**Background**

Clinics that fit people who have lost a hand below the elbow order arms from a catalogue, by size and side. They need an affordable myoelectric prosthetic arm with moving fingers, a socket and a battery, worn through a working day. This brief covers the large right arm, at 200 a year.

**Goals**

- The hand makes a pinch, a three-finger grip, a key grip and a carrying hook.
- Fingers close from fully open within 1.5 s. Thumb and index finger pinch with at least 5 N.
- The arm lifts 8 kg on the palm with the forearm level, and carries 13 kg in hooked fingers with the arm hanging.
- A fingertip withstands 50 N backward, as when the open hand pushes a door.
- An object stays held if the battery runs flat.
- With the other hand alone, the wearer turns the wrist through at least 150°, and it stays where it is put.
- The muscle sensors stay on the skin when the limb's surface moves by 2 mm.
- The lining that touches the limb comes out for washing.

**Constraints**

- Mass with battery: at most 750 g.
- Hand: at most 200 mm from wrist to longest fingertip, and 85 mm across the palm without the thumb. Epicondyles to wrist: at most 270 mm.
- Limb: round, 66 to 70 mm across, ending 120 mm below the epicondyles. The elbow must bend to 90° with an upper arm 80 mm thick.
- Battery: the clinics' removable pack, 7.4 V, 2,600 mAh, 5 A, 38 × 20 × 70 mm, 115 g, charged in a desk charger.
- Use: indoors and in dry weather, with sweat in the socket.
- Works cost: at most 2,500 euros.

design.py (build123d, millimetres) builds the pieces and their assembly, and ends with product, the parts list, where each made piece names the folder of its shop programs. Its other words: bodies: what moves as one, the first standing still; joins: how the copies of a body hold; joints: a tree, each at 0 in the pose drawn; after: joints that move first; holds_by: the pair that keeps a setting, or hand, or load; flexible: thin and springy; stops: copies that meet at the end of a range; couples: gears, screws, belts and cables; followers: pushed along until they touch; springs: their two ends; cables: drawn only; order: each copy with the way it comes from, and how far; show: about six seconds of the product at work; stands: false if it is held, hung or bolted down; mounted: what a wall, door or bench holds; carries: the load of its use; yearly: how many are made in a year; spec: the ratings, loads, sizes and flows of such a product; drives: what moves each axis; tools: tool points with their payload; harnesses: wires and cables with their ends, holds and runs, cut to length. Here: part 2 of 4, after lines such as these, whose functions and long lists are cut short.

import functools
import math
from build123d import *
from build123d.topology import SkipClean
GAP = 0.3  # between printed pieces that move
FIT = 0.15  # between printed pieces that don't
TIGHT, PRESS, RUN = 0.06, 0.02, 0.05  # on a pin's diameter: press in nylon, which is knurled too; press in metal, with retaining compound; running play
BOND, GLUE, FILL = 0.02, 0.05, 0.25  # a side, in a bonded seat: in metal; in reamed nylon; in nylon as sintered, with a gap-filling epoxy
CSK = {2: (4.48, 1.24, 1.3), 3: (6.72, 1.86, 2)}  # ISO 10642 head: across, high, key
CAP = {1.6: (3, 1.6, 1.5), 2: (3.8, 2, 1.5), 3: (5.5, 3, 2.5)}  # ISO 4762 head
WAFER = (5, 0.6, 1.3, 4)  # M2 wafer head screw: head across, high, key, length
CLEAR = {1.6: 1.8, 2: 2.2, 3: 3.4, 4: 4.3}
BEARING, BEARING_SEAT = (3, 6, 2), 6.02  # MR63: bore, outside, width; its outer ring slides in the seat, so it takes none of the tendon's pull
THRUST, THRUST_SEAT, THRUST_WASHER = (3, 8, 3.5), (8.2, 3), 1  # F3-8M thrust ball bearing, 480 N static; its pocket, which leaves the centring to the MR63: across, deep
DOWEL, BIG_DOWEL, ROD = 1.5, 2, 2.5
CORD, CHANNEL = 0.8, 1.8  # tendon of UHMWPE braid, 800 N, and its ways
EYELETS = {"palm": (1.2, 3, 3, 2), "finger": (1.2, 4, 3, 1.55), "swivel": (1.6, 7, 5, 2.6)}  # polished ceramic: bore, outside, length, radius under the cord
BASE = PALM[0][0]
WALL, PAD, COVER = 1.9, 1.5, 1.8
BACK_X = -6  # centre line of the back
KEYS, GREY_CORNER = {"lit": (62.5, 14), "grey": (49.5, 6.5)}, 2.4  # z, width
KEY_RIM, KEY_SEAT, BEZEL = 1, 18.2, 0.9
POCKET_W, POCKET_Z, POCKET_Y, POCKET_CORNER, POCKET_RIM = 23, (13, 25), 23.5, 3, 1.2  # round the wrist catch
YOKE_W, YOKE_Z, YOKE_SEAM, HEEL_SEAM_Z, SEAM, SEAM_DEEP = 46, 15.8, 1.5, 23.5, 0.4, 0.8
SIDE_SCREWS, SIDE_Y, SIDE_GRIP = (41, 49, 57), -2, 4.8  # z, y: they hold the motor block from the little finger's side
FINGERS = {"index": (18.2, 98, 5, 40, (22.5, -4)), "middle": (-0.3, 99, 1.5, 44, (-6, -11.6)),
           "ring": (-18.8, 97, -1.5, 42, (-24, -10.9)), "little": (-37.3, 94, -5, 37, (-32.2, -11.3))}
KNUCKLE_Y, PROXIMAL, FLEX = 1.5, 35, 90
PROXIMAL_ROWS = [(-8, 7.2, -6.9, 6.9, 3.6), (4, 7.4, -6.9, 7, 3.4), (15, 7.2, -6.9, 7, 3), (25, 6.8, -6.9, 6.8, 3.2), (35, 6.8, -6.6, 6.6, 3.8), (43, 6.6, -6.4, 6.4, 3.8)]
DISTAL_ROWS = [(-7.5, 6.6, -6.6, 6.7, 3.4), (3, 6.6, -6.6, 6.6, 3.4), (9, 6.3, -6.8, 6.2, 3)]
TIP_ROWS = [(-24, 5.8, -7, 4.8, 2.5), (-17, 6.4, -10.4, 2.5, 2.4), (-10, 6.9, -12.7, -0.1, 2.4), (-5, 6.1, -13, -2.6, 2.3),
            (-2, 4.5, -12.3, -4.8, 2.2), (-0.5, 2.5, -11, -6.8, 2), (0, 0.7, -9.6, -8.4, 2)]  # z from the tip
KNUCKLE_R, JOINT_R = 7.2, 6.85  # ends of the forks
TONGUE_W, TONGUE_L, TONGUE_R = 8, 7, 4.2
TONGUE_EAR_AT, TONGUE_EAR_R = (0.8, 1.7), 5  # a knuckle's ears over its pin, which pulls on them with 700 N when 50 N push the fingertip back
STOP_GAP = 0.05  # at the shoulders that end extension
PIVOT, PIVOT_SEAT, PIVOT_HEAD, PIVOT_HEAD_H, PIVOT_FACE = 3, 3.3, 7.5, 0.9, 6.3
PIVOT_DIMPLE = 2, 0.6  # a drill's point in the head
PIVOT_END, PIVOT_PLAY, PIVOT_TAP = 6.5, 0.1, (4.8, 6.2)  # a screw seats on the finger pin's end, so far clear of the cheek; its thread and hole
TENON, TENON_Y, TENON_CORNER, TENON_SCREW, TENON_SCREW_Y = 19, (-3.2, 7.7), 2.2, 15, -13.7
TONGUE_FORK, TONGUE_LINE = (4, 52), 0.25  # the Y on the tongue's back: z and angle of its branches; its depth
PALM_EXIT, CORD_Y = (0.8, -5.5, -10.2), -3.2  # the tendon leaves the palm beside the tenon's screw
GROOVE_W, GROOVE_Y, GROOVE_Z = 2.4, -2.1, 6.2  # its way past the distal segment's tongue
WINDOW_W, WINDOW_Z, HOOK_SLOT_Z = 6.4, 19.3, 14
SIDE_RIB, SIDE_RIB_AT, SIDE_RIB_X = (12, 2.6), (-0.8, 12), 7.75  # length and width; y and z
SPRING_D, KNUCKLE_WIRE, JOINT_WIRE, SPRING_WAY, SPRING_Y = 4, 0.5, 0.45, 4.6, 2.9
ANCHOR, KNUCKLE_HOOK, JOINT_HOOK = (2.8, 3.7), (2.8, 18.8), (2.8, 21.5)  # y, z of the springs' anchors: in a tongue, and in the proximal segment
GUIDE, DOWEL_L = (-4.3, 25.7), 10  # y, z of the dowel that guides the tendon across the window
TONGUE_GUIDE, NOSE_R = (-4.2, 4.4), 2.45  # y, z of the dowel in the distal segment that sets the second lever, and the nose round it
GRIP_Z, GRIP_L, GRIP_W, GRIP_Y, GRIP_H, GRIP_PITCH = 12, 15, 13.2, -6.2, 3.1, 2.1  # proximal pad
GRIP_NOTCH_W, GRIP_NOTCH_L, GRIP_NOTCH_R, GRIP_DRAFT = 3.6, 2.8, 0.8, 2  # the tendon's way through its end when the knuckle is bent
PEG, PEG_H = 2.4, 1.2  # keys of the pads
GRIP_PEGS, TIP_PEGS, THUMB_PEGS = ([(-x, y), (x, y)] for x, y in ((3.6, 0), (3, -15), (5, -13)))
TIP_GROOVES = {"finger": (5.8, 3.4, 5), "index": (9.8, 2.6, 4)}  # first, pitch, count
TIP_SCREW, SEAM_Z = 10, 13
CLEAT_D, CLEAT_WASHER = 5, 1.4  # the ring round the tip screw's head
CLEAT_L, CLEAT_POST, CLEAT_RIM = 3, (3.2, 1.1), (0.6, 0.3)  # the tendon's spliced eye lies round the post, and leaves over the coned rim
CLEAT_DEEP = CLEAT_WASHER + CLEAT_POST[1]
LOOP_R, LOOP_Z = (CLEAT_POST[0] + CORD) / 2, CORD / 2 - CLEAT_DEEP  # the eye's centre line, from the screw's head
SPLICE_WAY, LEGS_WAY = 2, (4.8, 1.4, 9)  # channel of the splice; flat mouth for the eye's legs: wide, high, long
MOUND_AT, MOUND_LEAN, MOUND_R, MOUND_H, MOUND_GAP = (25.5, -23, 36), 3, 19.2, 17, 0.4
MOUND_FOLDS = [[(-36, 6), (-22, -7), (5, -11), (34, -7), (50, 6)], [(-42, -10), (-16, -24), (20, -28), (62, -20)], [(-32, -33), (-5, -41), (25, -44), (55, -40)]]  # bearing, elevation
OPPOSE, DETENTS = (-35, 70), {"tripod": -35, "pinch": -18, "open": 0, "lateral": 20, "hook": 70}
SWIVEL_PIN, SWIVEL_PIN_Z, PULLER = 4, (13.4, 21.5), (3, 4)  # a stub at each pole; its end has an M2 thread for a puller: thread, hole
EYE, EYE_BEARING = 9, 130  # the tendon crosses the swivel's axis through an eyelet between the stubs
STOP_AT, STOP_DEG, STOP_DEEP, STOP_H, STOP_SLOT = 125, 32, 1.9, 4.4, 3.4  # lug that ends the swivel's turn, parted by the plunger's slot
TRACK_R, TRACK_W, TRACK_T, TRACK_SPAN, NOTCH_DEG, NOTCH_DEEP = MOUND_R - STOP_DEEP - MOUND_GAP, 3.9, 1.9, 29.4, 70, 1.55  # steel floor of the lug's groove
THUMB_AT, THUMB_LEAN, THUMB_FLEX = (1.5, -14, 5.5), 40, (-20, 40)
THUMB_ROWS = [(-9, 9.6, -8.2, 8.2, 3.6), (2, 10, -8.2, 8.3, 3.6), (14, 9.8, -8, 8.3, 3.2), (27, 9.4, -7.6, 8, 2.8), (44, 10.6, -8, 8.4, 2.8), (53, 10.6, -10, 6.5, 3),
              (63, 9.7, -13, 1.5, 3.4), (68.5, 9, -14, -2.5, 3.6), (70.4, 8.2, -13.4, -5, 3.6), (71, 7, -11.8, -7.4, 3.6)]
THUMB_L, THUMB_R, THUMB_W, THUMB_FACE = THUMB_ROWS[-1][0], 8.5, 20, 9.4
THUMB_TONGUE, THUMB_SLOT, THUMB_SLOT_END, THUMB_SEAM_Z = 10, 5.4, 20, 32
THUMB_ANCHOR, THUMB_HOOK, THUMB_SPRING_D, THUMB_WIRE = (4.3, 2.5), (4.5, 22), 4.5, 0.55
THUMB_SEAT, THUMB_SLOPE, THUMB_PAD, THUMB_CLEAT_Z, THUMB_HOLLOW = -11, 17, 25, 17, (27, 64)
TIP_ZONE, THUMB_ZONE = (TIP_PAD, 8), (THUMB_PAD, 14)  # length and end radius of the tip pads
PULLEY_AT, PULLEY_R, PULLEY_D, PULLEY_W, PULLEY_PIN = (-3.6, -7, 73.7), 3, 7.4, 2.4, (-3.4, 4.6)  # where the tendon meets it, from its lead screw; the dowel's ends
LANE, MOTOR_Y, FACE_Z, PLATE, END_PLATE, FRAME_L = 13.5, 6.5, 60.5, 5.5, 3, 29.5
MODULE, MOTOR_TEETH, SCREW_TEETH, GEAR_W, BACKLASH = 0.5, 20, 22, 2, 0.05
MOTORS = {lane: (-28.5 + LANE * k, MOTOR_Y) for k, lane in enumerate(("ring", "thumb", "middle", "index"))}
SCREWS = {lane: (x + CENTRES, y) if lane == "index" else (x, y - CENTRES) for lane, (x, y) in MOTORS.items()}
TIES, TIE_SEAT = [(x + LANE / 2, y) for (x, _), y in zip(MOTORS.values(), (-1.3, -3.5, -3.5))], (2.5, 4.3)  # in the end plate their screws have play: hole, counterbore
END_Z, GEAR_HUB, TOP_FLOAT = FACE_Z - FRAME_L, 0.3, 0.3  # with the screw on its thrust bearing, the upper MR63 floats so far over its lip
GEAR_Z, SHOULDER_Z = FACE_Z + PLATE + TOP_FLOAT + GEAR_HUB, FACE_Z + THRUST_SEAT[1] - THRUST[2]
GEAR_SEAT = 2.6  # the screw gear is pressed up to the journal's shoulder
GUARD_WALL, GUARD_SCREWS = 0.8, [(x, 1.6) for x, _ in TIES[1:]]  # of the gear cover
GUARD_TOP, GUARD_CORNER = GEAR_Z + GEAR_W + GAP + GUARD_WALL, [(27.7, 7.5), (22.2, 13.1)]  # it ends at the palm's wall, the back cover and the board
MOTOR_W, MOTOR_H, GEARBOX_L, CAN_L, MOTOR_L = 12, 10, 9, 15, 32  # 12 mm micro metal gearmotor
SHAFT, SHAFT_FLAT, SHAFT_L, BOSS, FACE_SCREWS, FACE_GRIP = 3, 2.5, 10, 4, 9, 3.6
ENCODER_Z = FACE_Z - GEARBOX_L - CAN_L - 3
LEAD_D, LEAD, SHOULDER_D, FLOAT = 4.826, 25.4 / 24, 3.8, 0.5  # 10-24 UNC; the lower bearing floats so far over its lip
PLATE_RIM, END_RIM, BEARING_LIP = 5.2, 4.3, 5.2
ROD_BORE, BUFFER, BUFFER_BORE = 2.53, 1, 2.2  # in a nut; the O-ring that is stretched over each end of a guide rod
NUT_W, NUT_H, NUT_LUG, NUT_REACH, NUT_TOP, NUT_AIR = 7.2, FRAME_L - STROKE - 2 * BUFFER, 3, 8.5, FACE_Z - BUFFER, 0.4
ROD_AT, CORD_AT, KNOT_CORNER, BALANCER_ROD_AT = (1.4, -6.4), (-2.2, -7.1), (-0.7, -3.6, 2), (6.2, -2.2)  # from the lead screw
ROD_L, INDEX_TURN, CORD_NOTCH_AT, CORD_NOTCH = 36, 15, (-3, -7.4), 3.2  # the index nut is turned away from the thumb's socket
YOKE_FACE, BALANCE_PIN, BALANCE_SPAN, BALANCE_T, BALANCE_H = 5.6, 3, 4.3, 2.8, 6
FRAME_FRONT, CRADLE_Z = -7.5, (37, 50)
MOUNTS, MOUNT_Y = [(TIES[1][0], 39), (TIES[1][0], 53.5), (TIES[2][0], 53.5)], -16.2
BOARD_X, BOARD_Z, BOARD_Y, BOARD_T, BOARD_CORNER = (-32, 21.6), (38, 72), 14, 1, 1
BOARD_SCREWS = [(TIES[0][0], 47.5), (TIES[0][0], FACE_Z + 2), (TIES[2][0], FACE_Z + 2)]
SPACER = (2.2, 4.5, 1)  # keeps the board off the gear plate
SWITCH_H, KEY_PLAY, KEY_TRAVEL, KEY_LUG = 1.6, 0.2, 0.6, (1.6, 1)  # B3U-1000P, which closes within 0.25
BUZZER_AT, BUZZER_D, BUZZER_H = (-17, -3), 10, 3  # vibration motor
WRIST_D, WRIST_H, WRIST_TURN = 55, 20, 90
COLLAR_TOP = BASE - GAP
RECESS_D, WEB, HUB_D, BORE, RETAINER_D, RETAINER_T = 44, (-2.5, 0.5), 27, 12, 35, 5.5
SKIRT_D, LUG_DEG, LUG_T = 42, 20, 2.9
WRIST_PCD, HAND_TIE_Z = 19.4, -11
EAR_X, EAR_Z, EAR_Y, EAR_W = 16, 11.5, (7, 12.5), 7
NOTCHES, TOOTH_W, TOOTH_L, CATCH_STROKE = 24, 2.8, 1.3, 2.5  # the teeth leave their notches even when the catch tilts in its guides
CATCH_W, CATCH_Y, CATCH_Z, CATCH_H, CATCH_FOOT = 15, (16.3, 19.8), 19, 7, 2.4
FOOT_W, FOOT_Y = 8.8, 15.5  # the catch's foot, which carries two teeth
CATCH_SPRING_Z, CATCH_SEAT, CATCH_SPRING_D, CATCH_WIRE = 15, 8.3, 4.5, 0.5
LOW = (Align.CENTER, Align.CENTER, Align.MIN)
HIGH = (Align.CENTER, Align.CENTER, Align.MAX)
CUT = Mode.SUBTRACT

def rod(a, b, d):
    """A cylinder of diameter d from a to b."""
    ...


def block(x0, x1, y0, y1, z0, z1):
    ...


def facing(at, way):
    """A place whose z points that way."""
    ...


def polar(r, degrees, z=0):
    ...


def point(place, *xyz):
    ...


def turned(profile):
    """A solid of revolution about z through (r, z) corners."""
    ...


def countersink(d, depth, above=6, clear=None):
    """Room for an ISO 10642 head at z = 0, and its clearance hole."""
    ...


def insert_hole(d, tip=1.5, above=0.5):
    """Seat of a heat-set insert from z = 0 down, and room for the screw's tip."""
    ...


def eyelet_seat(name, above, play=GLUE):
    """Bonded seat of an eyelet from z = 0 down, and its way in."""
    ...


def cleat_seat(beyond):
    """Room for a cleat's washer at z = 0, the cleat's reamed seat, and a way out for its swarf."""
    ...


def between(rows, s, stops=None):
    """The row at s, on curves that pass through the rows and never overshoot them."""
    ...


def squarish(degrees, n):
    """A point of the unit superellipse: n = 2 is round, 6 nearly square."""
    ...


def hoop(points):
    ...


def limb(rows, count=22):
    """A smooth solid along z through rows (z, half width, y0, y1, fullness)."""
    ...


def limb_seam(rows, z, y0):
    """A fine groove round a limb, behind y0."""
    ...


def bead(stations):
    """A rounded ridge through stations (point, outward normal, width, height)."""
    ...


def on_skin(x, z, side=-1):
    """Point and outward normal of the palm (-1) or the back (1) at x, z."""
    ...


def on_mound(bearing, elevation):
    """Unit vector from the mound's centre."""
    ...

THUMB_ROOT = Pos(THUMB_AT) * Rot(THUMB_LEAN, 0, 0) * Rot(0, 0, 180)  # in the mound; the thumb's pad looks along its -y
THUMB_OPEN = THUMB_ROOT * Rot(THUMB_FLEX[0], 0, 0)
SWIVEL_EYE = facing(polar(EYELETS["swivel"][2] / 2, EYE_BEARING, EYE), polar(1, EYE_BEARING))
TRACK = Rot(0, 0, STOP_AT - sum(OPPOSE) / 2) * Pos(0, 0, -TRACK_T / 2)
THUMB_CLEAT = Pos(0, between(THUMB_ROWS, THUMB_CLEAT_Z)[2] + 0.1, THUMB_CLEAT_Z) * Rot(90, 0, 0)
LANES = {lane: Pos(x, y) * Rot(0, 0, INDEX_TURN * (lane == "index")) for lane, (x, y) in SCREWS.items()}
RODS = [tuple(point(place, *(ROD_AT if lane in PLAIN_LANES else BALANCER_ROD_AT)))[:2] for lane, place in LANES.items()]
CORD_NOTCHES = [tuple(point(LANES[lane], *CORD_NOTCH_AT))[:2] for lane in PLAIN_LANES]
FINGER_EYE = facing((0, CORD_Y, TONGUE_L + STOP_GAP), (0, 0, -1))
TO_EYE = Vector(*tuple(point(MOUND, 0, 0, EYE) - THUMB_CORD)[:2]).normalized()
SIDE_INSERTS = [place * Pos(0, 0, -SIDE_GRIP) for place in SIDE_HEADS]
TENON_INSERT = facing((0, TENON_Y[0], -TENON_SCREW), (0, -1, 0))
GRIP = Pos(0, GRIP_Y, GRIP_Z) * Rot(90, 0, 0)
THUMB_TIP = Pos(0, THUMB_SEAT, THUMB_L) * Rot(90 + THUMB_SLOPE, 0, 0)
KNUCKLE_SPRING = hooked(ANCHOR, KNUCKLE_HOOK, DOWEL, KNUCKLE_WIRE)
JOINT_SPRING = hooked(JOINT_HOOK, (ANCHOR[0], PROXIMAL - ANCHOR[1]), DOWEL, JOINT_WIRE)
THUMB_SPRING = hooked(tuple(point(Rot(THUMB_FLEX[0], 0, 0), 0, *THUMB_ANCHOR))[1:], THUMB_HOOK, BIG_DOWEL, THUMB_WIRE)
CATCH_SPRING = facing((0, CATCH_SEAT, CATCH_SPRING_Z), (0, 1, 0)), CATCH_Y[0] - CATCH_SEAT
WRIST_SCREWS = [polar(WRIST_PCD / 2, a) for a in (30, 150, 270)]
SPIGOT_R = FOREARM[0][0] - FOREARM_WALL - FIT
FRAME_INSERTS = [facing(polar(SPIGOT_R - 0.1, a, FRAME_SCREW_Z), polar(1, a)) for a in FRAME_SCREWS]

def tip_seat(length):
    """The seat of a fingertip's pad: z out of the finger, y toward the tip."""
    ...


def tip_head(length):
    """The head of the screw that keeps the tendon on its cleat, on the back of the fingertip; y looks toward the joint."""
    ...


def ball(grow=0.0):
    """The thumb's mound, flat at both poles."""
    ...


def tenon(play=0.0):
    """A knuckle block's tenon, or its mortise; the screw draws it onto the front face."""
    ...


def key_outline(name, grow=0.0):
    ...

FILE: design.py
def key_form(name):
    """A key's outside and its hollow; z = 0 is the board. It has play between cover and switch, and its skirt meets the board when it is pressed home."""
    z, d = KEYS[name]
    seat, (at, normal) = KEY_SEAT - RUN - BOARD_Y - BOARD_T, on_skin(BACK_X, z, 1)
    with BuildPart() as outside:
        extrude(Pos(0, 0, KEY_TRAVEL) * key_outline(name), amount=14)
        with Locations(Vector(0, 0, at.Y - BOARD_Y - BOARD_T) + Vector(0, normal.Z, normal.Y) * (0.6 - 3 * d)):
            Sphere(3 * d, rotation=(90, 0, 0), mode=Mode.INTERSECT)  # crown, slightly proud of the cover
        add(rod((0, 0, KEY_TRAVEL), (0, 0, seat), d + 2 * KEY_RIM))
        add(block(-KEY_LUG[0] / 2, KEY_LUG[0] / 2, 0.2 - d / 2 - KEY_RIM, 0, 1, seat + KEY_LUG[1]))  # clocks the key in the cover
    skirt = d / 2 + KEY_RIM - 0.8
    return outside.part, turned([(0, -1), (skirt, -1), (skirt, seat - 0.8), (1.3, seat - 0.8), (1, SWITCH_H + KEY_PLAY), (0, SWITCH_H + KEY_PLAY)])


def make_key(name):
    outside, hollow = key_form(name)
    with BuildPart() as key:
        add(outside)
        add(hollow, mode=CUT)
    return key.part


def make_lit_button():
    return make_key("lit")


def make_grey_button():
    return make_key("grey")


# ---------------------------------------------------------------- fingers

def tongue_outline(r, length, back):
    """A joint's tongue from the side: round toward the palm, with a square shoulder at the back that ends extension."""
    with BuildSketch() as outline:
        Circle(r)
        Polygon((0, -1.2), (back, -1.2), (back, length), (0.35 * length, length), tuple(polar(r, 128))[:2], align=None)
    return outline.sketch


def spring_slot(floor):
    """The spring's way through a tongue that points along +z, its anchor's hole, and the tendon's groove down to y = floor."""
    with BuildPart() as slot:
        with BuildSketch(Plane.YZ):
            Polygon((-8, 1.3), (SPRING_Y + SPRING_WAY / 2, 1.3), (SPRING_Y + SPRING_WAY / 2, 9), (-8, 9), align=None)
            with Locations(ANCHOR):
                Circle(SPRING_WAY / 2 + 0.1)
        extrude(amount=SPRING_WAY / 2 - 0.1, both=True)
        add(block(-GROOVE_W / 2, GROOVE_W / 2, -9, floor, -GROOVE_Z, 4))
        add(rod((-9, *ANCHOR), (9, *ANCHOR), DOWEL))
    return slot.part


def pivot_hole(face):
    """A fork's bore along x: a spot face for the pin's head, a lead-in, and the wider seat of its knurl."""
    r, seat = PIVOT / 2, PIVOT_SEAT / 2
    return Rot(0, -90, 0) * turned([(0, face + 4), (PIVOT_HEAD / 2 + 0.2, face + 4), (PIVOT_HEAD / 2 + 0.2, face), (seat + 0.2, face), (seat, face - 0.2),
                                    (seat, 0), (r, 0), (r, -face - 4), (0, -face - 4)])


def make_knuckle_block():
    with BuildPart() as knuckle:
        with BuildSketch(Plane.YZ):
            add(tongue_outline(TONGUE_R, TONGUE_L, TENON_Y[1]))
            with Locations(TONGUE_EAR_AT):
                Circle(TONGUE_EAR_R)
        extrude(amount=TONGUE_W / 2, both=True)
        fillet(knuckle.faces().sort_by(Axis.Y)[-1].edges().filter_by(Axis.Z), TENON_CORNER)
        add(Pos(0, KNUCKLE_R - 0.5, TONGUE_L) * Rot(22, 0, 0) * block(-5, 5, 0, 3, -6, 1), mode=CUT)  # facet at the tip
        with BuildPart(mode=CUT):  # the Y on its back
            z, degrees = TONGUE_FORK
            add([Pos(0, 0, z) * Rot(0, a, 0) * block(-SEAM / 2, SEAM / 2, 6, 9, 0, z + 0.6) for a in (-degrees, degrees, 180)])
            add(Pos(0, -TONGUE_LINE) * knuckle.part, mode=CUT)
        add(tenon())
        chamfer(knuckle.faces().sort_by(Axis.Z)[0].edges(), 0.5)
        add(spring_slot(TENON_Y[0]), mode=CUT)
        add(rod((-9, 0, 0), (9, 0, 0), PIVOT), mode=CUT)
        add(TENON_INSERT * insert_hole(2, 5), mode=CUT)
    return knuckle.part


def grip_hoop(size, z):
    return hoop([(GRIP_W / 2 * size * u, GRIP_L / 2 * size * v, z) for u, v in (squarish(18 * k + 90, 2.8) for k in range(20))])


def pegs(places, grow=0.0):
    return [rod((x, y, 0.2), (x, y, -PEG_H - grow), PEG + grow) for x, y in places]


def make_proximal_segment():
    fork, notch = TONGUE_W / 2 + GAP, TONGUE_L + STOP_GAP
    with BuildPart() as proximal:
        add(limb(PROXIMAL_ROWS, 12))
        with BuildSketch(Plane.YZ):  # round ends of both forks
            Circle(KNUCKLE_R)
            with Locations((0, PROXIMAL)):
                Circle(JOINT_R)
            Rectangle(20, PROXIMAL, align=(Align.CENTER, Align.MIN))
        extrude(amount=10, both=True, mode=Mode.INTERSECT)
        seat = GRIP * Face(grip_hoop(1, 0))
        add(Solid.extrude(seat, (0, 4.5, 0)).moved(Pos(0, -1, 0)))  # plinth of the pad
        add(block(-9, 9, -12, GRIP_Y, GRIP_Z - GRIP_L / 2 - 0.2, GRIP_Z + GRIP_L / 2 + 1.2), mode=CUT)
        add([GRIP * peg for peg in pegs(GRIP_PEGS, 0.1)], mode=CUT)
        add(rod((5, 0, PROXIMAL), (PIVOT_FACE + PIVOT_HEAD_H - 0.1, 0, PROXIMAL), PIVOT_HEAD))  # boss opposite the pin's head
        with BuildSketch(Plane.YZ):  # rib on each side
            with Locations(SIDE_RIB_AT):
                SlotOverall(*SIDE_RIB, rotation=90)
        extrude(amount=SIDE_RIB_X, both=True)
        add([block(-fork, fork, -9, 9, -9, notch), block(-fork, fork, -9, 9, PROXIMAL - notch, PROXIMAL + 9)], mode=CUT)
        with BuildSketch(Plane.XZ.offset(-SPRING_Y - SPRING_WAY / 2 - 0.1)):  # window to the spring
            with Locations((0, WINDOW_Z + 7.5)):
                RectangleRounded(WINDOW_W, 14, 1.5)
        extrude(amount=15, mode=CUT)
        add(block(-SPRING_D / 2, SPRING_D / 2, -9, SPRING_Y, HOOK_SLOT_Z, WINDOW_Z + 2), mode=CUT)  # under the pad: the knuckle spring's eye is drawn onto its anchor here
        add(rod((0, SPRING_Y, 0), (0, SPRING_Y, PROXIMAL), SPRING_WAY), mode=CUT)
        for z, hook in ((0, KNUCKLE_HOOK), (PROXIMAL, JOINT_HOOK)):  # at half bend the springs swing toward the back
            add(rod((0, math.hypot(*ANCHOR), z), (0, *hook), SPRING_D + GAP), mode=CUT)
        add(rod((0, CORD_Y, 0), (0, CORD_Y, PROXIMAL), CHANNEL), mode=CUT)
        add(FINGER_EYE * eyelet_seat("finger", 1), mode=CUT)
        add([rod((-9, *hook), (9, *hook), DOWEL) for hook in (KNUCKLE_HOOK, JOINT_HOOK)], mode=CUT)
        add(rod((-9, *GUIDE), (9, *GUIDE), ROD + 2 * GLUE), mode=CUT)
        add([Pos(0, 0, z) * pivot_hole(PIVOT_FACE) for z in (0, PROXIMAL)], mode=CUT)
        add([rod((PIVOT_END - PIVOT_PLAY, 0, z), (9, 0, z), WAFER[0] + 2 * FILL) for z in (0, PROXIMAL)], mode=CUT)  # spot faces of the pins' screws
    return proximal.part


def fingertip_rows(length):
    return DISTAL_ROWS + [(length + z, *rest) for z, *rest in TIP_ROWS]


@functools.cache
def fingertip(length):
    return limb(fingertip_rows(length), 30)


def distal_way(length):
    """Ends of the tendon's channel, from the joint to the cleat."""
    return Vector(0, TONGUE_GUIDE[0] + (ROD + CORD) / 2, TONGUE_GUIDE[1]), point(tip_head(length), 0, LOOP_R, LOOP_Z)


def splice_way(start, end):
    """The tendon's channel, which opens into a flat mouth level with the cleat's post."""
    wide, high, length = LEGS_WAY
    mouth = Plane(end, (1, 0, 0), end - start).offset(1)
    with BuildPart() as way:
        for back, width in ((0, wide), (length, high - 0.2)):
            with BuildSketch(mouth.offset(-back)):
                Rectangle(width, high)
        loft()
        add(rod(start - mouth.z_dir * SPLICE_WAY, mouth.origin, SPLICE_WAY))
    return way.part


def make_distal(name):
    length, shoulder = FINGERS[name][3], JOINT_R + GAP
    with BuildPart() as distal:
        add(fingertip(length))
        with BuildSketch(Plane.YZ, mode=Mode.PRIVATE) as cheek:
            Circle(shoulder)
            Polygon((-9, -9), (9, -9), (9, 4), (0, 4), (0, shoulder), (-9, shoulder), align=None)
        for side in (-1, 1):  # room for the fork's cheeks
            extrude(Pos(side * TONGUE_W / 2) * cheek.sketch, amount=6, dir=(side, 0, 0), mode=CUT)
        with BuildSketch(Plane.YZ):
            Polygon((-9, -9), (9, -9), (9, 0), (-TONGUE_R + 0.6, 0), (-TONGUE_R + 1.4, shoulder), (-9, shoulder), align=None)
            add(tongue_outline(TONGUE_R, TONGUE_L, 8).mirror(Plane.XZ), mode=CUT)
        extrude(amount=6, both=True, mode=CUT)
        with BuildSketch(Plane.YZ):  # nose of the tongue guide
            with Locations(TONGUE_GUIDE):
                Circle(NOSE_R)
                Rectangle(2 * NOSE_R, shoulder - TONGUE_GUIDE[1], align=(Align.CENTER, Align.MIN))
        extrude(amount=TONGUE_W / 2, both=True)
        add(spring_slot(GROOVE_Y).mirror(Plane.XY), mode=CUT)
        add(rod((-9, 0, 0), (9, 0, 0), PIVOT), mode=CUT)
        add(rod((-9, *TONGUE_GUIDE), (9, *TONGUE_GUIDE), ROD + 2 * GLUE), mode=CUT)
        add(limb_seam(fingertip_rows(length), SEAM_Z, 0), mode=CUT)  # across the back
        add(tip_seat(length) * pad_zone(*TIP_ZONE), mode=CUT)
        add([tip_seat(length) * peg for peg in pegs(TIP_PEGS, 0.1)], mode=CUT)
        add(splice_way(*distal_way(length)), mode=CUT)
        add(tip_head(length) * cleat_seat(5), mode=CUT)
    return distal.part


def make_index_distal():
    return make_distal("index")


def make_middle_distal():
    return make_distal("middle")


def make_ring_distal():
    return make_distal("ring")


def make_little_distal():
    return make_distal("little")


def grooves(body, places, wide, deep):
    """Round grooves across a pad that lies on z = 0, one at each y."""
    cutters = []
    for y in places:
        stations = []
        for degrees in range(0, 181, 20):
            at, normal = body.find_intersection_points(Axis((0, y, 0.15), (math.cos(math.radians(degrees)), 0, 0.55 * math.sin(math.radians(degrees)))))[-1]
            normal = Vector(normal.X, 0, normal.Z).normalized()
            stations.append((at + normal * (deep / 2), -normal, 1.06 * wide, 1.5 * deep))
        ends = [(at + Vector(0.1 * math.copysign(1, at.X), 0, -1), *rest) for at, *rest in (stations[0], stations[-1])]
        cutters.append(bead([ends[0], *stations, ends[1]]))
    return cutters


def make_proximal_pad():
    with BuildPart() as pad:
        add(Solid.make_loft([grip_hoop(size, GRIP_H * z) for size, z in ((1, 0), (0.95, 0.4), (0.82, 0.72), (0.62, 0.92), (0.38, 1))]))
        add(grooves(pad.solid(), [GRIP_PITCH * (k - 2.5) for k in range(6)], 0.9, 0.45), mode=CUT)
        with BuildSketch():  # notch for the tendon
            with Locations((0, -GRIP_L / 2)):
                RectangleRounded(GRIP_NOTCH_W, 2 * GRIP_NOTCH_L, GRIP_NOTCH_R)
        extrude(amount=GRIP_H, taper=-GRIP_DRAFT, mode=CUT)
        add(pegs(GRIP_PEGS))
    return pad.part


def pad_zone(length, half):
    """All that lies over a tip pad's seat; it ends in an arc toward the hand."""
    with BuildPart() as zone:
        with BuildSketch():
            with Locations((0, 15 - length)):
                SlotOverall(30, 2 * half, rotation=90)
            Rectangle(2 * half, 20)
        extrude(amount=12)
    return zone.part


def tip_pad(body, seat, zone, first, pitch, count, keys):
    with BuildPart() as pad:
        add(body.moved(seat.inverse()))
        add(Pos(0, 0.05) * pad_zone(*zone), mode=Mode.INTERSECT)
        add(grooves(pad.solid(), [-first - pitch * k for k in range(count)], 1.2, 0.6), mode=CUT)
        add(pegs(keys))
    return pad.part


def make_fingertip_pad():
    length = FINGERS["ring"][3]
    return tip_pad(fingertip(length), tip_seat(length), TIP_ZONE, *TIP_GROOVES["finger"], TIP_PEGS)


def make_index_pad():
    length = FINGERS["index"][3]
    return tip_pad(fingertip(length), tip_seat(length), TIP_ZONE, *TIP_GROOVES["index"], TIP_PEGS)


def pin_profile(d, length, grip, head, high):
    """r, z from the tip up; the head lies above z = 0. Knurled over grip under the head (plain and tight at the tip, if grip is negative), running elsewhere."""
    first, second = (PIVOT_SEAT + TIGHT) / 2, (d - RUN) / 2
    if grip < 0:
        first, second, grip = (d + 0.2 - RUN) / 2, (d + PRESS) / 2, length + grip
    return [(second - 0.15, -length), (second, 0.15 - length), (second, -grip), (first, 0.3 - grip), (first, 0), (head / 2, 0), (head / 2, high - 0.4), (head / 2 - 0.4, high)]


def spindle(profile):
    with BuildPart() as part:
        with BuildSketch(Plane.XZ):
            Polygon((0, profile[0][1]), *profile, (0, profile[-1][1]), align=None)
        revolve(axis=Axis.Z)
    return part.part


FINGER_PIN = PIVOT, PIVOT_FACE + PIVOT_END, PIVOT_FACE - TONGUE_W / 2 - GAP, PIVOT_HEAD, PIVOT_HEAD_H
THUMB_PIN = PIVOT, 2 * THUMB_FACE + 0.4, THUMB_FACE - THUMB_TONGUE / 2 - GAP, PIVOT_HEAD, PIVOT_HEAD_H
BALANCER_PIN = BALANCE_PIN, BALANCE_T + 3, -2.8, 4.6, 0.7


def pivot_pin(sizes):
    d, deep = PIVOT_DIMPLE
    with BuildPart() as pin:
        add(spindle(pin_profile(*sizes)))
        with Locations((0, 0, PIVOT_HEAD_H)):
            Cone(0, d / 2, deep, align=HIGH, mode=CUT)
    return pin.part


def make_finger_pin():
    """The knurl keeps it from turning; its head and the screw in its tip keep it in the fork."""
    tip = -FINGER_PIN[1]
    with BuildPart() as pin:
        add(pivot_pin(FINGER_PIN))
        add([rod((0, 0, tip), (0, 0, tip + depth), d) for d, depth in zip((2, 1.6), PIVOT_TAP)], mode=CUT)  # M2
    return pin.part


def make_thumb_pin():
    return pivot_pin(THUMB_PIN)


def make_balancer_pin():
    return spindle(pin_profile(*BALANCER_PIN))


def cleat_profile():
    r, (post, high) = (CLEAT_D + TIGHT) / 2, CLEAT_POST
    return [(r - 0.3, -CLEAT_L), (r, 0.3 - CLEAT_L), (r, -CLEAT_RIM[1]), (r - CLEAT_RIM[0], 0), (post / 2, 0), (post / 2, high)]


def make_tendon_cleat():
    """A bollard for the tendon's eye; its post stands on z = 0."""
    with BuildPart() as cleat:
        add(spindle(cleat_profile()))
        Hole(1)
    return cleat.part


def make_cleat_washer():
    """It is screwed down onto the cleat's post, and keeps the eye on it without squeezing the cord."""
    with BuildPart() as washer:
        Cylinder(CLEAT_D / 2, CLEAT_WASHER, align=HIGH)
        chamfer(washer.edges().sort_by(Axis.Z)[0], 0.2)
        CounterSinkHole(CLEAR[2] / 2, CSK[2][0] / 2, counter_sink_angle=90)
    return washer.part


def coil(d, wire, length):
    with BuildPart() as spring:
        Cylinder(d / 2, length, align=LOW)
        Cylinder(d / 2 - wire, length, align=LOW, mode=CUT)
    return spring.part


def make_knuckle_spring():
    return coil(SPRING_D, KNUCKLE_WIRE, KNUCKLE_SPRING[1])


def make_joint_spring():
    return coil(SPRING_D, JOINT_WIRE, JOINT_SPRING[1])

def make_thumb_spring():
    return coil(THUMB_SPRING_D, THUMB_WIRE, THUMB_SPRING[1])


def make_catch_spring():
    return coil(CATCH_SPRING_D, CATCH_WIRE, CATCH_SPRING[1])


# ---------------------------------------------------------------- thumb

def make_thumb():
    fork, (z0, z1) = THUMB_TONGUE / 2 + GAP, THUMB_HOLLOW
    with BuildPart() as hollow:
        add(limb([(z, half - WALL, y0 + WALL, y1 - WALL - GAP, n) for z, half, y0, y1, n in (between(THUMB_ROWS, z0 + (z1 - z0) * k / 6) for k in range(7))], 9))
        add(THUMB_TIP * Pos(0, -WALL, -WALL) * pad_zone(*THUMB_ZONE), mode=CUT)
        add([THUMB_TIP * rod((0, y, 1), (0, y, -3), 4) for y in (-9, -18)])  # the powder's ways out, under the pad
    with BuildPart() as thumb:
        add(limb(THUMB_ROWS, 34))
        with BuildSketch(Plane.YZ):
            Circle(THUMB_R)
            Rectangle(40, THUMB_L + 5, align=(Align.CENTER, Align.MIN))
        extrude(amount=15, both=True, mode=Mode.INTERSECT)
        add(block(-fork, fork, -12, 12, -12, THUMB_R + STOP_GAP), mode=CUT)
        with BuildSketch(Plane.XZ.offset(-THUMB_HOOK[0] + THUMB_SLOT / 2)):  # slot in the back, in which the spring lies
            with Locations((0, THUMB_SLOT_END - 10)):
                RectangleRounded(THUMB_SLOT, 20, 1.8)
        extrude(amount=-10, mode=CUT)
        add(rod((0, THUMB_HOOK[0], THUMB_SLOT_END - 3), (0, THUMB_HOOK[0], THUMB_HOOK[1] + 2.6), THUMB_SLOT - 0.2), mode=CUT)
        add(rod((-12, *THUMB_HOOK), (12, *THUMB_HOOK), BIG_DOWEL), mode=CUT)
        add(pivot_hole(THUMB_FACE), mode=CUT)
        add(THUMB_TIP * pad_zone(*THUMB_ZONE), mode=CUT)
        add([THUMB_TIP * peg for peg in pegs(THUMB_PEGS, 0.1)], mode=CUT)
        add(hollow.part, mode=CUT)
        add(limb_seam(THUMB_ROWS, THUMB_SEAM_Z, -15), mode=CUT)
        add(THUMB_CLEAT * cleat_seat(1.6), mode=CUT)
        add(THUMB_CLEAT * block(-LEGS_WAY[0] / 2, LEGS_WAY[0] / 2, -THUMB_CLEAT_Z, 0, -CLEAT_DEEP - GAP, 2), mode=CUT)  # groove of the tendon's eye
    return thumb.part


def make_thumb_pad():
    return tip_pad(limb(THUMB_ROWS, 34), THUMB_TIP, THUMB_ZONE, 5, 3.4, 5, THUMB_PEGS)


def make_thumb_swivel():
    reach, half = THUMB_R + MOUND_GAP, STOP_H / 2 + MOUND_GAP
    middle, span = STOP_AT - sum(OPPOSE) / 2, OPPOSE[1] - OPPOSE[0] + STOP_DEG
    with BuildPart() as hollow:
        Sphere(MOUND_R - 2, rotation=(0, 0, -90))
        add(block(-20, 20, -20, 20, 2.5 - MOUND_H, 4), mode=Mode.INTERSECT)
        add([rod((x, 1, -20), (x, 1, -10), 4) for x in (-6.4, 6.4)])  # the powder's ways out
        Cylinder(SWIVEL_PIN / 2 + 2.2, 50, mode=CUT)
        add(sector(TRACK_R - TRACK_W - 1.3, MOUND_R, -half - 1.5, 6, middle, span + 12), mode=CUT)
        add(block(-20, 20, -20, THUMB_AT[1] + reach + 1.6, THUMB_AT[2] - reach - 1.6, 20), mode=CUT)
    with BuildPart() as swivel:
        add(ball())
        for line in MOUND_FOLDS:
            curve = Edge.make_spline([on_mound(bearing - 90, elevation) for bearing, elevation in line])
            ways = [((curve @ (k / 8)).normalized(), math.sin(math.pi * (k + 0.6) / 9.2) ** 0.7) for k in range(9)]
            add(bead([(way * (MOUND_R - 0.9 + 0.7 * full), way, 4 * full, 1.3 * full) for way, full in ways]))
        add(hollow.part, mode=CUT)
        add(sector(TRACK_R - 0.2, MOUND_R + 1, -half, half, middle, span), mode=CUT)  # groove of the stop lug
        extrude(TRACK * Pos(0, 0, -RUN) * track_outline(RUN), amount=TRACK_T + 2 * RUN, mode=CUT)  # bonded seat of the track
        with BuildSketch(Plane(THUMB_ROOT * Plane.YZ.location)):  # room for the thumb, from open to shut
            Circle(reach)
            for degrees in THUMB_FLEX:
                Rectangle(2 * reach - 0.2, 30, rotation=degrees, align=(Align.CENTER, Align.MIN))
        extrude(amount=THUMB_W / 2 + MOUND_GAP, both=True, mode=CUT)
        with BuildSketch(Plane(THUMB_OPEN * Plane.YZ.location)):
            add(tongue_outline(5, THUMB_R, THUMB_R - 0.4))
            Polygon((-5, 0), (-5, -9.6), (THUMB_R - 0.4, -6), (THUMB_R - 0.4, 0), align=None)
            Polygon((-5, -9.6), (3, -9.6), (THUMB_R - 0.4, -6), align=None)
        extrude(amount=THUMB_TONGUE / 2, both=True)
        add(THUMB_OPEN * block(-THUMB_SLOT / 2, THUMB_SLOT / 2, -0.5, 12, -1, 12), mode=CUT)  # the spring's way, open to the unloaded side of the pivot's bore
        add(THUMB_OPEN * Pos(0, *THUMB_ANCHOR) * Rot(THUMB_FLEX[1] - THUMB_FLEX[0], 0, 0) * block(-THUMB_SLOT / 2, THUMB_SLOT / 2, -2.5, 9, -2, 14), mode=CUT)
        add(THUMB_OPEN * rod((-9, *THUMB_ANCHOR), (9, *THUMB_ANCHOR), BIG_DOWEL), mode=CUT)
        add(THUMB_OPEN * rod((-9, 0, 0), (9, 0, 0), PIVOT), mode=CUT)
        add(THUMB_OPEN * rod((-20, 0, 0), (-9, 0, 0), PIVOT_HEAD + 0.6), mode=CUT)  # the pivot pin's way in
        add([rod((0, 0, side * (SWIVEL_PIN_Z[0] - 2)), (0, 0, side * 20), SWIVEL_PIN) for side in (-1, 1)], mode=CUT)
        # the tendon comes in through a fan, passes the eyelet, and leaves toward the thumb
        add(SWIVEL_EYE * eyelet_seat("swivel", MOUND_R), mode=CUT)
        fan = Face(Wire.make_polygon([(1, 0, EYE - 1.2), (16, 0, EYE + 8), (16, 0, EYE + 15), (1, 0, EYE + 1.4)]))
        add(Pos(polar(1, EYE_BEARING)) * Rot(0, 0, math.degrees(math.atan2(-TO_EYE.Y, -TO_EYE.X)) - OPPOSE[1] - 12) * Solid.revolve(fan, OPPOSE[1] - OPPOSE[0] + 20, Axis.Z), mode=CUT)
        add(SWIVEL_EYE * rod((0, 0, 0), (0, 0, -EYELETS["swivel"][2] - 5), EYELETS["swivel"][1] - 1.6), mode=CUT)
        with BuildSketch(Plane.YZ.offset(THUMB_AT[0])):
            Polygon((-2, EYE - 1), (-2, EYE + 2.5), (-3.6, MOUND_H + 1), (-8, MOUND_H + 1), (-8, EYE - 1), align=None)
        extrude(amount=1.5, both=True, mode=CUT)
    return swivel.part


def track_outline(grow=0.0):
    with BuildSketch() as outline:
        Circle(TRACK_R + grow)
        Circle(TRACK_R - TRACK_W - grow, mode=CUT)
        with Locations((6.5 - grow, 0)):
            Rectangle(TRACK_R, TRACK_SPAN + 2 * grow, align=(Align.MIN, Align.CENTER), mode=Mode.INTERSECT)
    return outline.sketch


def make_detent_track():
    """The plunger's ball runs on its hardened rim, which has a notch for each place of the thumb."""
    with BuildPart() as track:
        with BuildSketch():
            add(track_outline())
            with Locations([Rot(0, 0, sum(OPPOSE) / 2 - degrees) * Pos(TRACK_R - NOTCH_DEEP) for degrees in DETENTS.values()]):
                Polygon((0, 0), *(tuple(polar(3, side * NOTCH_DEG / 2))[:2] for side in (-1, 1)), align=None, mode=CUT)
        extrude(amount=TRACK_T)
    return track.part


def swivel_pin_profile():
    """The journal in the swivel, then the knurled seat in the palm."""
    (tip, end), step, journal, seat = SWIVEL_PIN_Z, MOUND_H + GAP, (SWIVEL_PIN - RUN) / 2, (SWIVEL_PIN + TIGHT) / 2
    return [(journal - 0.3, tip), (journal, tip + 0.3), (journal, step), (seat, step + 0.3), (seat, end - 0.3), (seat - 0.3, end)]


def make_swivel_pin():
    with BuildPart() as pin:
        add(spindle(swivel_pin_profile()))
        add([rod((0, 0, SWIVEL_PIN_Z[1]), (0, 0, SWIVEL_PIN_Z[1] - depth), d) for d, depth in zip((2, 1.6), PULLER)], mode=CUT)
    return pin.part


# ---------------------------------------------------------------- motor block

def gear_plate_corners():
    """Outline of the gear plate, anticlockwise: x, y, corner radius."""
    left, (x, y), back = MOTORS["ring"][0] - 7.2, SCREWS["index"], BOARD_Y - SPACER[2]
    step, front = (SCREWS["ring"][1] - reach for reach in (PLATE_RIM, NUT_REACH))
    return [(left, step, 2), (-21, step, 3.5), (-16.5, front, 2), (7, front, 2), (11.5, -1.6, 3.5), (x + PLATE_RIM, -1.6, 2.2), (x + PLATE_RIM, y + 2.2, 4),
            (x + 0.9, back, 2), (left + 2.5, back, 2), (left, back - 2.5, 2)]


def end_plate_corners():
    """Outline of the end plate, which passes between the encoders and the thumb's socket."""
    (left, step), front, (x, y) = (v - END_RIM for v in SCREWS["ring"]), SCREWS["ring"][1] - NUT_REACH, SCREWS["index"]
    return [(left, step, 4), (-22.5, step - 0.3, 3.5), (-15, front, 3), (2, front, 3), (14, -1.6, 4), (x + PLATE_RIM, -1.6, 2.2), (x + PLATE_RIM, y + END_RIM, 4.5),
            (x - END_RIM, y + END_RIM, 4), (x - END_RIM, 1.8, 3.5), (left, 1.8, 4)]


def plate_outline(corners):
    with BuildSketch() as outline:
        Polygon(*[c[:2] for c in corners], align=None)
        for x, y, r in corners:
            fillet(outline.vertices().sort_by_distance((x, y, 0))[0], r)
    return outline.sketch


FACE_HOLES = [(x + side * FACE_SCREWS / 2, y) for x, y in MOTORS.values() for side in (-1, 1)]
BOARD_TAP = 3.6, 4.8  # thread and hole in the gear plate's edge


def make_gear_plate():
    """Its underside, z = 0, carries the motors and the bearings that take the tendons' pull."""
    with BuildPart() as plate:
        extrude(plate_outline(gear_plate_corners()), amount=PLATE)
        with Locations(*SCREWS.values()):
            Cylinder(THRUST_SEAT[0] / 2, THRUST_SEAT[1], align=LOW, mode=CUT)  # pocket of an F3-8M bearing
        with Locations(RODS):
            Hole((ROD - PRESS) / 2)
        with Locations(CORD_NOTCHES):
            Hole(CORD_NOTCH / 2)
        with Locations(*MOTORS.values()):
            Hole(BOSS / 2 + 0.05)  # pilot of the gearmotor's boss
        with Locations(Plane.XY.offset(PLATE)):
            with Locations(*SCREWS.values()):
                CounterBoreHole(BEARING_LIP / 2, BEARING_SEAT / 2, BEARING[2])  # seat of an MR63 bearing
            with Locations(FACE_HOLES):
                CounterBoreHole(CLEAR[1.6] / 2, CAP[1.6][0] / 2 + 0.15, PLATE - FACE_GRIP)
            with Locations(TIES):
                CounterSinkHole(CLEAR[2] / 2, CSK[2][0] / 2, counter_sink_angle=90)
            with Locations(GUARD_SCREWS):
                Hole(1)  # M2
        add([Pos(x, BOARD_Y - SPACER[2], z - FACE_Z) * rod((0, 0, 0), (0, -depth, 0), d) for x, z in BOARD_SCREWS[1:] for d, depth in zip((2, 1.6), BOARD_TAP)], mode=CUT)
    return plate.part


GUARD_HEADS = [Pos(x, y, GUARD_TOP) for x, y in GUARD_SCREWS]


def tip_circles(grow):
    with BuildSketch() as circles:
        for places, teeth in ((MOTORS, MOTOR_TEETH), (SCREWS, SCREW_TEETH)):
            with Locations(*places.values()):
                Circle(MODULE * (teeth + 2) / 2 + grow)
    return circles.sketch


def make_gear_cover():
    """Its skirt stands on the gear plate between the gears and the tendons, so that a slack cord meets smooth nylon and no tooth."""
    foot, ((right, _), (_, back)), (left, front) = FACE_Z + PLATE, GUARD_CORNER, SCREWS["ring"]
    with BuildPart() as cover:
        with BuildSketch(Plane.XY.offset(foot)):
            add(tip_circles(GAP + GUARD_WALL))
            Polygon((left, front - 4), (SCREWS["middle"][0] + 2, front - 4), (MOTORS["index"][0] + 4, MOTOR_Y + 4), (left, MOTOR_Y + 4), align=None)
            Polygon((-50, -20), (right, -20), *GUARD_CORNER, (-50, back), align=None, mode=Mode.INTERSECT)
        extrude(amount=GUARD_TOP - foot)
        extrude(Pos(0, 0, foot) * tip_circles(GAP), amount=GUARD_TOP - GUARD_WALL - foot, mode=CUT)
        add([rod((x, y, foot), (x, y, GUARD_TOP), SHAFT + 0.8) for x, y in MOTORS.values()], mode=CUT)
        add([place * countersink(2, 5) for place in GUARD_HEADS], mode=CUT)
    return cover.part


def make_end_plate():
    """The guide rods, pressed into the gear plate, dowel it; the lower bearings slide in their seats."""
    with BuildPart() as plate:
        extrude(plate_outline(end_plate_corners()), amount=-END_PLATE)
        with Locations(*SCREWS.values()):
            CounterBoreHole(BEARING_LIP / 2, BEARING_SEAT / 2, BEARING[2] + FLOAT)  # seat of an MR63 bearing
        with Locations(RODS):
            Hole((ROD + BOND) / 2)
        with Locations([facing((x, y, -END_PLATE), (0, 0, -1)) for x, y in TIES]):
            CounterBoreHole(TIE_SEAT[0] / 2, TIE_SEAT[1] / 2, CAP[2][1])
    return plate.part


def can_outline(grow=0.0):
    with BuildSketch() as outline:
        Circle(MOTOR_W / 2 + grow)
        Rectangle(20, MOTOR_H + 2 * grow, mode=Mode.INTERSECT)
    return outline.sketch


FRAME_INSERT_PLACES = [*(facing((x, y, z), (0, 0, way)) for z, way in ((FACE_Z, 1), (END_Z, -1)) for x, y in TIES),
                       *(facing((x, FRAME_FRONT, z), (0, -1, 0)) for x, z in MOUNTS), *SIDE_INSERTS, facing((BOARD_SCREWS[0][0], BOARD_Y, BOARD_SCREWS[0][1]), (0, 1, 0))]


def make_guide_frame():
    """Spaces the plates, cradles the motors and carries the board; the nuts run clear of it."""
    left, right = MOTORS["ring"][0], MOTORS["index"][0] + 4.5
    web, back = MOTOR_Y - MOTOR_H / 2 - FIT, MOTOR_Y + MOTOR_H / 2 + 1.3
    with BuildPart() as frame:
        with BuildSketch(Plane.XY.offset(END_Z)):
            Polygon((left - 5.3, FRAME_FRONT), (TIES[2][0] + 2.6, FRAME_FRONT), (TIES[2][0] + 2.6, 0), (right, 0), (right, web), (left - 5.3, web), align=None)
            with Locations([(x, y + NUT_W / 2 + NUT_AIR) for x, y in list(SCREWS.values())[:3]]):
                Rectangle(NUT_W + 2 * NUT_AIR, 12, align=(Align.CENTER, Align.MAX), mode=CUT)
            offset(LANES["ring"] * plate_outline(balancer_nut_corners()), NUT_AIR, mode=CUT)
            with Locations((TIES[0][0] - 1, SCREWS["ring"][1] + NUT_AIR)):
                Rectangle(6, 6, align=(Align.MIN, Align.MAX), mode=CUT)
        extrude(amount=FRAME_L)
        with BuildSketch(Plane.XY.offset(CRADLE_Z[0])):
            Polygon((left - 5, 0.2), (right, 0.2), (right, MOTOR_Y), (right - 2.5, MOTOR_Y), (right - 2.5, back), (left - 4, back), (left - 7.2, back - 3.6), (left - 7.2, 3), align=None)
            with Locations(*MOTORS.values()):
                add(can_outline(FIT), mode=CUT)
        extrude(amount=CRADLE_Z[1] - CRADLE_Z[0])
        for x, z in (BOARD_SCREWS[0], (TIES[1][0], 41), (TIES[2][0], 41)):  # the board's boss and its rests under the sockets
            add(rod((x, back - 0.5, z), (x, BOARD_Y, z), 5))
        add([rod(place.position, (left - 4.5, SIDE_Y, place.position.Z), 6) for place in SIDE_INSERTS])
        add([place * insert_hole(2, 1.6) for place in FRAME_INSERT_PLACES[:-4]], mode=CUT)
        add([place * insert_hole(2, 3.5) for place in SIDE_INSERTS], mode=CUT)
        add(FRAME_INSERT_PLACES[-1] * insert_hole(2, 0.7), mode=CUT)
    return frame.part


def make_gearmotor():
    """12 x 10 mm micro metal gearmotor with its encoder; the face has two M1.6 threads."""
    end = -GEARBOX_L - CAN_L
    with BuildPart() as motor:
        Box(MOTOR_W, MOTOR_H, 1.5, align=HIGH)
        with Locations((0, 0, 1 - GEARBOX_L)):
            Box(MOTOR_W, MOTOR_H, 1, align=HIGH)
        with Locations([(side * (MOTOR_W / 2 - 1.1), side * (1.1 - MOTOR_H / 2), -0.5) for side in (-1, 1)]):
            Cylinder(1, GEARBOX_L - 1, align=HIGH)  # posts between the plates
        with Locations((-1.8, -1.8, 0.8 - GEARBOX_L)):
            Cylinder(2.9, 3.2, align=LOW)  # a middle gear
        Cylinder(BOSS / 2, 0.8, align=LOW)
        Cylinder(SHAFT / 2 + 0.03, 4, mode=CUT)
        with GridLocations(FACE_SCREWS, 1, 2, 1):
            Cylinder(0.8, 4, mode=CUT)
        extrude(Pos(0, 0, -GEARBOX_L) * can_outline(), amount=-CAN_L)
        with Locations((0, 0, end)):
            Cylinder(2.5, 2, align=HIGH)  # rear bearing
            Cylinder(0.5, 6, align=HIGH)
        extrude(Pos(0, 0, ENCODER_Z - FACE_Z) * can_outline(), amount=1)  # encoder board
        with Locations((0, 0, -MOTOR_L)):
            Cylinder(3.8, 3, align=LOW)  # encoder magnet
    return motor.part


def make_gearmotor_shaft():
    with BuildPart() as shaft:
        add(rod((0, 0, -4.5), (0, 0, SHAFT_L), SHAFT))
        add(block(-2, 2, SHAFT_FLAT - SHAFT / 2, 2, 1, SHAFT_L), mode=CUT)
        with BuildSketch(Plane.XY.offset(-4.5)):
            Circle(3)
            with PolarLocations(3.1, 22):
                Rectangle(0.9, 0.45)  # teeth of the last gear
        extrude(amount=2.8)
    return shaft.part


def gear_outline(teeth):
    """Involute teeth, 20 degrees, with a tooth on +x."""
    pitch = MODULE * teeth / 2
    base, root, tip = pitch * math.cos(math.radians(20)), pitch - 1.25 * MODULE, pitch + MODULE

    def half(r):
        roll = math.acos(min(base / r, 1))
        return math.degrees((math.pi * MODULE / 2 - BACKLASH) / (2 * pitch) + math.tan(math.radians(20)) - math.radians(20) - math.tan(roll) + roll)

    with BuildSketch() as outline:
        with BuildLine():
            for a in (360 * k / teeth for k in range(teeth)):
                for side in (-1, 1):
                    Line(polar(root, a + side * half(base)), polar(base, a + side * half(base)))
                    ThreePointArc(*(polar(r, a + side * half(r)) for r in (base, pitch, tip)))
                Line(polar(tip, a - half(tip)), polar(tip, a + half(tip)))
                Line(polar(root, a + half(base)), polar(root, a + 360 / teeth - half(base)))
        make_face()
    return outline.sketch


def make_motor_gear():
    with BuildPart() as gear:
        with BuildSketch():
            add(gear_outline(MOTOR_TEETH))
            with BuildSketch(mode=CUT):  # D bore for the 3 mm D shaft, with room for retaining compound
                Circle(SHAFT / 2 + BOND)
                with Locations((0, SHAFT_FLAT - SHAFT / 2 + BOND)):
                    Rectangle(4, 2, align=(Align.CENTER, Align.MIN), mode=CUT)
        extrude(amount=GEAR_W)
    return gear.part


def make_screw_gear():
    with BuildPart() as gear:
        extrude(gear_outline(SCREW_TEETH), amount=GEAR_W)
        Cylinder(SHOULDER_D / 2 + 0.1, GEAR_HUB, align=HIGH)  # down to the bearing's inner ring
        Hole(GEAR_SEAT / 2)
    return gear.part


THREAD_L = SHOULDER_Z - END_Z


def lead_screw_profile():
    """r, z from the lower journal up; z = 0 is the thread's upper end, which bears on the thrust bearing."""
    journal, seat, low, step = BEARING[0] / 2, (GEAR_SEAT + PRESS) / 2, -THREAD_L - BEARING[2], GEAR_Z - GEAR_HUB - SHOULDER_Z
    top = step + GEAR_HUB + GEAR_W
    return [(journal - 0.3, low), (journal, low + 0.3), (journal, -THREAD_L), (SHOULDER_D / 2, -THREAD_L), (LEAD_D / 2, 0.5 - THREAD_L), (LEAD_D / 2, 0),
            (journal, 0), (journal, step), (seat, step), (seat, top - 0.3), (seat - 0.3, top)]


def make_lead_screw():
    return spindle(lead_screw_profile())


def nut_corners():
    half = NUT_W / 2
    return [(-half, -NUT_REACH, 1.4), (half, -NUT_REACH, 2.1), (half, half, 3.5), (-half, half, 3.5)]


def balancer_nut_corners():
    half, right = NUT_W / 2, BALANCER_ROD_AT[0] + 2.2
    return [(-half, -YOKE_FACE, 1), (right, -YOKE_FACE, 3), (right, 0, 2), (half, 0, 1.8), (half, half, 1.7), (-half, half, 3.5)]


def make_drive_nut():
    """It slides on a rod beside the tendon, which takes the pull's moment off the thread."""
    with BuildPart() as nut:
        extrude(plate_outline(nut_corners()), amount=-NUT_H)
        with BuildSketch(Plane.XY.offset(-NUT_LUG)):  # room for the tendon's knot
            with Locations(KNOT_CORNER[:2]):
                RectangleRounded(10, 10, KNOT_CORNER[2], align=(Align.MAX, Align.MAX))
        extrude(amount=-NUT_H, mode=CUT)
        Hole(LEAD_D / 2)
        with Locations(ROD_AT):
            Hole(ROD_BORE / 2)
        with Locations(CORD_AT):
            CounterSinkHole(CORD / 2 + 0.1, CORD, counter_sink_angle=90)
    return nut.part


def make_balancer_nut():
    with BuildPart() as nut:
        extrude(plate_outline(balancer_nut_corners()), amount=-NUT_H)
        Hole(LEAD_D / 2)
        with Locations(BALANCER_ROD_AT):
            Hole(ROD_BORE / 2)
        add(rod((0, -YOKE_FACE, -NUT_H / 2), (0, 0, -NUT_H / 2), BALANCE_PIN), mode=CUT)
    return nut.part


def balancer_corners():
    x, y = BALANCE_SPAN + 1.7, BALANCE_H / 2
    return [(-x, -y, 1), (x, -y, 1), (x, y, 1), (-x, y, 1)]


def make_balancer():
    """Shares one nut's pull between ring and little finger."""
    with BuildPart() as bar:
        extrude(plate_outline(balancer_corners()), amount=BALANCE_T)
        Hole(BALANCE_PIN / 2 + 0.1)
        add([rod((x, -5, BALANCE_T / 2), (x, 5, BALANCE_T / 2), CORD + 0.2) for x in (-BALANCE_SPAN, BALANCE_SPAN)], mode=CUT)
    return bar.part


def make_thumb_pulley():
    with BuildPart() as pulley:
        Cylinder(PULLEY_D / 2, PULLEY_W)
        with BuildSketch(Plane.XZ):
            with Locations((PULLEY_R - CORD / 2, 0)):
                Rectangle(3, CORD + 0.3, align=(Align.MIN, Align.CENTER))
        revolve(axis=Axis.Z, mode=CUT)
        Hole(BIG_DOWEL / 2 + 0.05)
    return pulley.part


def make_main_board():
    with BuildPart() as board:
        with BuildSketch():
            with Locations((-sum(BOARD_X) / 2, sum(BOARD_Z) / 2)):
                RectangleRounded(BOARD_X[1] - BOARD_X[0], BOARD_Z[1] - BOARD_Z[0], BOARD_CORNER)
            with Locations([(-x, z) for x, z in BOARD_SCREWS]):
                Circle(CLEAR[2] / 2, mode=CUT)
        extrude(amount=BOARD_T)
    return board.part


def make_vibration_motor():
    with BuildPart() as motor:
        Cylinder(BUZZER_D / 2, BUZZER_H, align=LOW)
        fillet(motor.edges().sort_by(Axis.Z)[-1], 0.4)
    return motor.part


# ---------------------------------------------------------------- wrist

def sector(r0, r1, z0, z1, middle, degrees):
    face = Face(Wire.make_polygon([(r0, 0, z0), (r1, 0, z0), (r1, 0, z1), (r0, 0, z1)]))
    return Solid.revolve(face, degrees, Axis.Z).rotate(Axis.Z, middle - degrees / 2)


RETAINER_TOP = WEB[0] - 0.25  # with 0.1 over the web, the wrist has 0.35 of end play


def make_wrist_collar():
    """The fixed half of the wrist: the hub's bearing, the ring of notches and the end stops."""
    r, foot, hub = WRIST_D / 2, COLLAR_TOP - WRIST_H, HUB_D / 2
    with BuildPart() as collar:
        with BuildSketch(Plane.XZ):
            Polygon((SKIRT_D / 2, foot), (SPIGOT_R - 0.8, foot), (SPIGOT_R, foot + 0.8), (SPIGOT_R, 0), (r - 0.4, 0), (r, 0.6), (r, COLLAR_TOP - 0.3), (r - 0.3, COLLAR_TOP),
                    (RECESS_D / 2, COLLAR_TOP), (RECESS_D / 2, WEB[1]), (hub + 0.4, WEB[1]), (hub, WEB[1] - 0.4), (hub, WEB[0]), (SKIRT_D / 2, WEB[0]), align=None)
        revolve(axis=Axis.Z)
        with BuildSketch(Plane.XY.offset(CATCH_FOOT - GAP)):
            with PolarLocations(RECESS_D / 2, NOTCHES, 180 / NOTCHES):
                Rectangle(2 * (TOOTH_L + GAP), TOOTH_W + 2 * GAP)
        extrude(amount=6, mode=CUT)
        add(sector(RETAINER_D / 2 + GAP, SKIRT_D / 2 + 1, RETAINER_TOP - LUG_T, WEB[0] + 1, 270, 360 - 2 * WRIST_TURN - LUG_DEG))
        add([place * insert_hole(3) for place in FRAME_INSERTS], mode=CUT)
    return collar.part


EAR_INSERTS = [facing((x, EAR_Y[1], EAR_Z), (0, 1, 0)) for x in (-EAR_X, EAR_X)]


def make_wrist_plate():
    r, hub = RECESS_D / 2 - GAP, HUB_D / 2 - FIT
    with BuildPart() as plate:
        with BuildSketch(Plane.XZ):
            Polygon((BORE / 2, RETAINER_TOP), (hub - 0.4, RETAINER_TOP), (hub, RETAINER_TOP + 0.4), (hub, WEB[1] + 0.1), (r - 0.5, WEB[1] + 0.1), (r, WEB[1] + 0.6),
                    (r, BASE), (BORE / 2, BASE), align=None)
        revolve(axis=Axis.Z)
        add([Pos(x) * block(-EAR_W / 2, EAR_W / 2, *EAR_Y, BASE - 0.2, EAR_Z + EAR_W / 2) for x in (-EAR_X, EAR_X)])
        chamfer(plate.edges().group_by(Axis.Z)[-1], 0.5)
        add([place * insert_hole(3, 2) for place in EAR_INSERTS], mode=CUT)
        add(block(-FOOT_W / 2 - FIT, FOOT_W / 2 + FIT, FOOT_Y - CATCH_STROKE, 25, CATCH_FOOT - FIT, BASE + 1), mode=CUT)  # guide of the catch's foot
        with Locations(WRIST_SCREWS):
            Hole(CLEAR[3] / 2)
        add([sector(BORE / 2 + 2, r - 2, WEB[1] + 1.7, BASE + 1, a, 74) for a in (210, 330)], mode=CUT)  # pockets between the screws
    return plate.part


RETAINER_HEADS = [facing(at + (0, 0, RETAINER_TOP - RETAINER_T), (0, 0, -1)) for at in WRIST_SCREWS]


def make_wrist_retainer():
    with BuildPart() as retainer:
        with Locations((0, 0, RETAINER_TOP)):
            Cylinder(RETAINER_D / 2, RETAINER_T, align=HIGH)
        add(sector(10, SKIRT_D / 2 - 0.5, RETAINER_TOP - LUG_T, RETAINER_TOP, 90, LUG_DEG))  # stop lug
        Hole(BORE / 2 - 0.5)
        add([place * countersink(3, RETAINER_T + 1) for place in RETAINER_HEADS], mode=CUT)
        add(block(-1.5, 1.5, BORE / 2 - 0.4, BORE / 2 + 2.4, HAND_TIE_Z - 2, RETAINER_TOP - 1))  # post for the harness's tie
        add(block(-2.5, 2.5, BORE / 2 - 0.4, BORE / 2 + 3.4, HAND_TIE_Z - 3.4, HAND_TIE_Z - 2))
    return retainer.part


def make_wrist_catch():
    """Button above, teeth below: a push on the back of the hand frees the wrist."""
    with BuildPart() as catch:
        with BuildSketch(Plane.XZ.offset(-CATCH_Y[0])):
            with Locations((0, CATCH_Z)):
                RectangleRounded(CATCH_W, CATCH_H, 1.2)
        extrude(amount=CATCH_Y[0] - POCKET_Y - CATCH_STROKE)
        fillet(catch.faces().sort_by(Axis.Y)[-1].edges(), 0.8)
        add(Pos(0, POCKET_Y + CATCH_STROKE, CATCH_Z) * block(-CATCH_W, CATCH_W, -GAP, 1, -SEAM / 2, SEAM / 2), mode=CUT)  # seam across the button
        add(block(-FOOT_W / 2, FOOT_W / 2, *CATCH_Y, CATCH_FOOT, CATCH_Z))  # leg
        with BuildSketch(Plane.XY.offset(CATCH_FOOT)):
            with Locations((0, FOOT_Y)):
                Rectangle(FOOT_W, 12, align=(Align.CENTER, Align.MIN))
            with Locations((0, CATCH_STROKE)):
                Circle(RECESS_D / 2 + TOOTH_L - CATCH_STROKE, mode=Mode.INTERSECT)
            with Locations((0, RECESS_D / 2 - 0.5)):
                Rectangle(FOOT_W - 2 * TOOTH_W, 5, align=(Align.CENTER, Align.MIN), mode=CUT)
        extrude(amount=COLLAR_TOP - CATCH_FOOT)
        add(rod((0, CATCH_Y[0] + 1, CATCH_SPRING_Z), (0, CATCH_Y[0] - 0.7, CATCH_SPRING_Z), CATCH_SPRING_D - 2 * CATCH_WIRE - 0.3))
    return catch.part
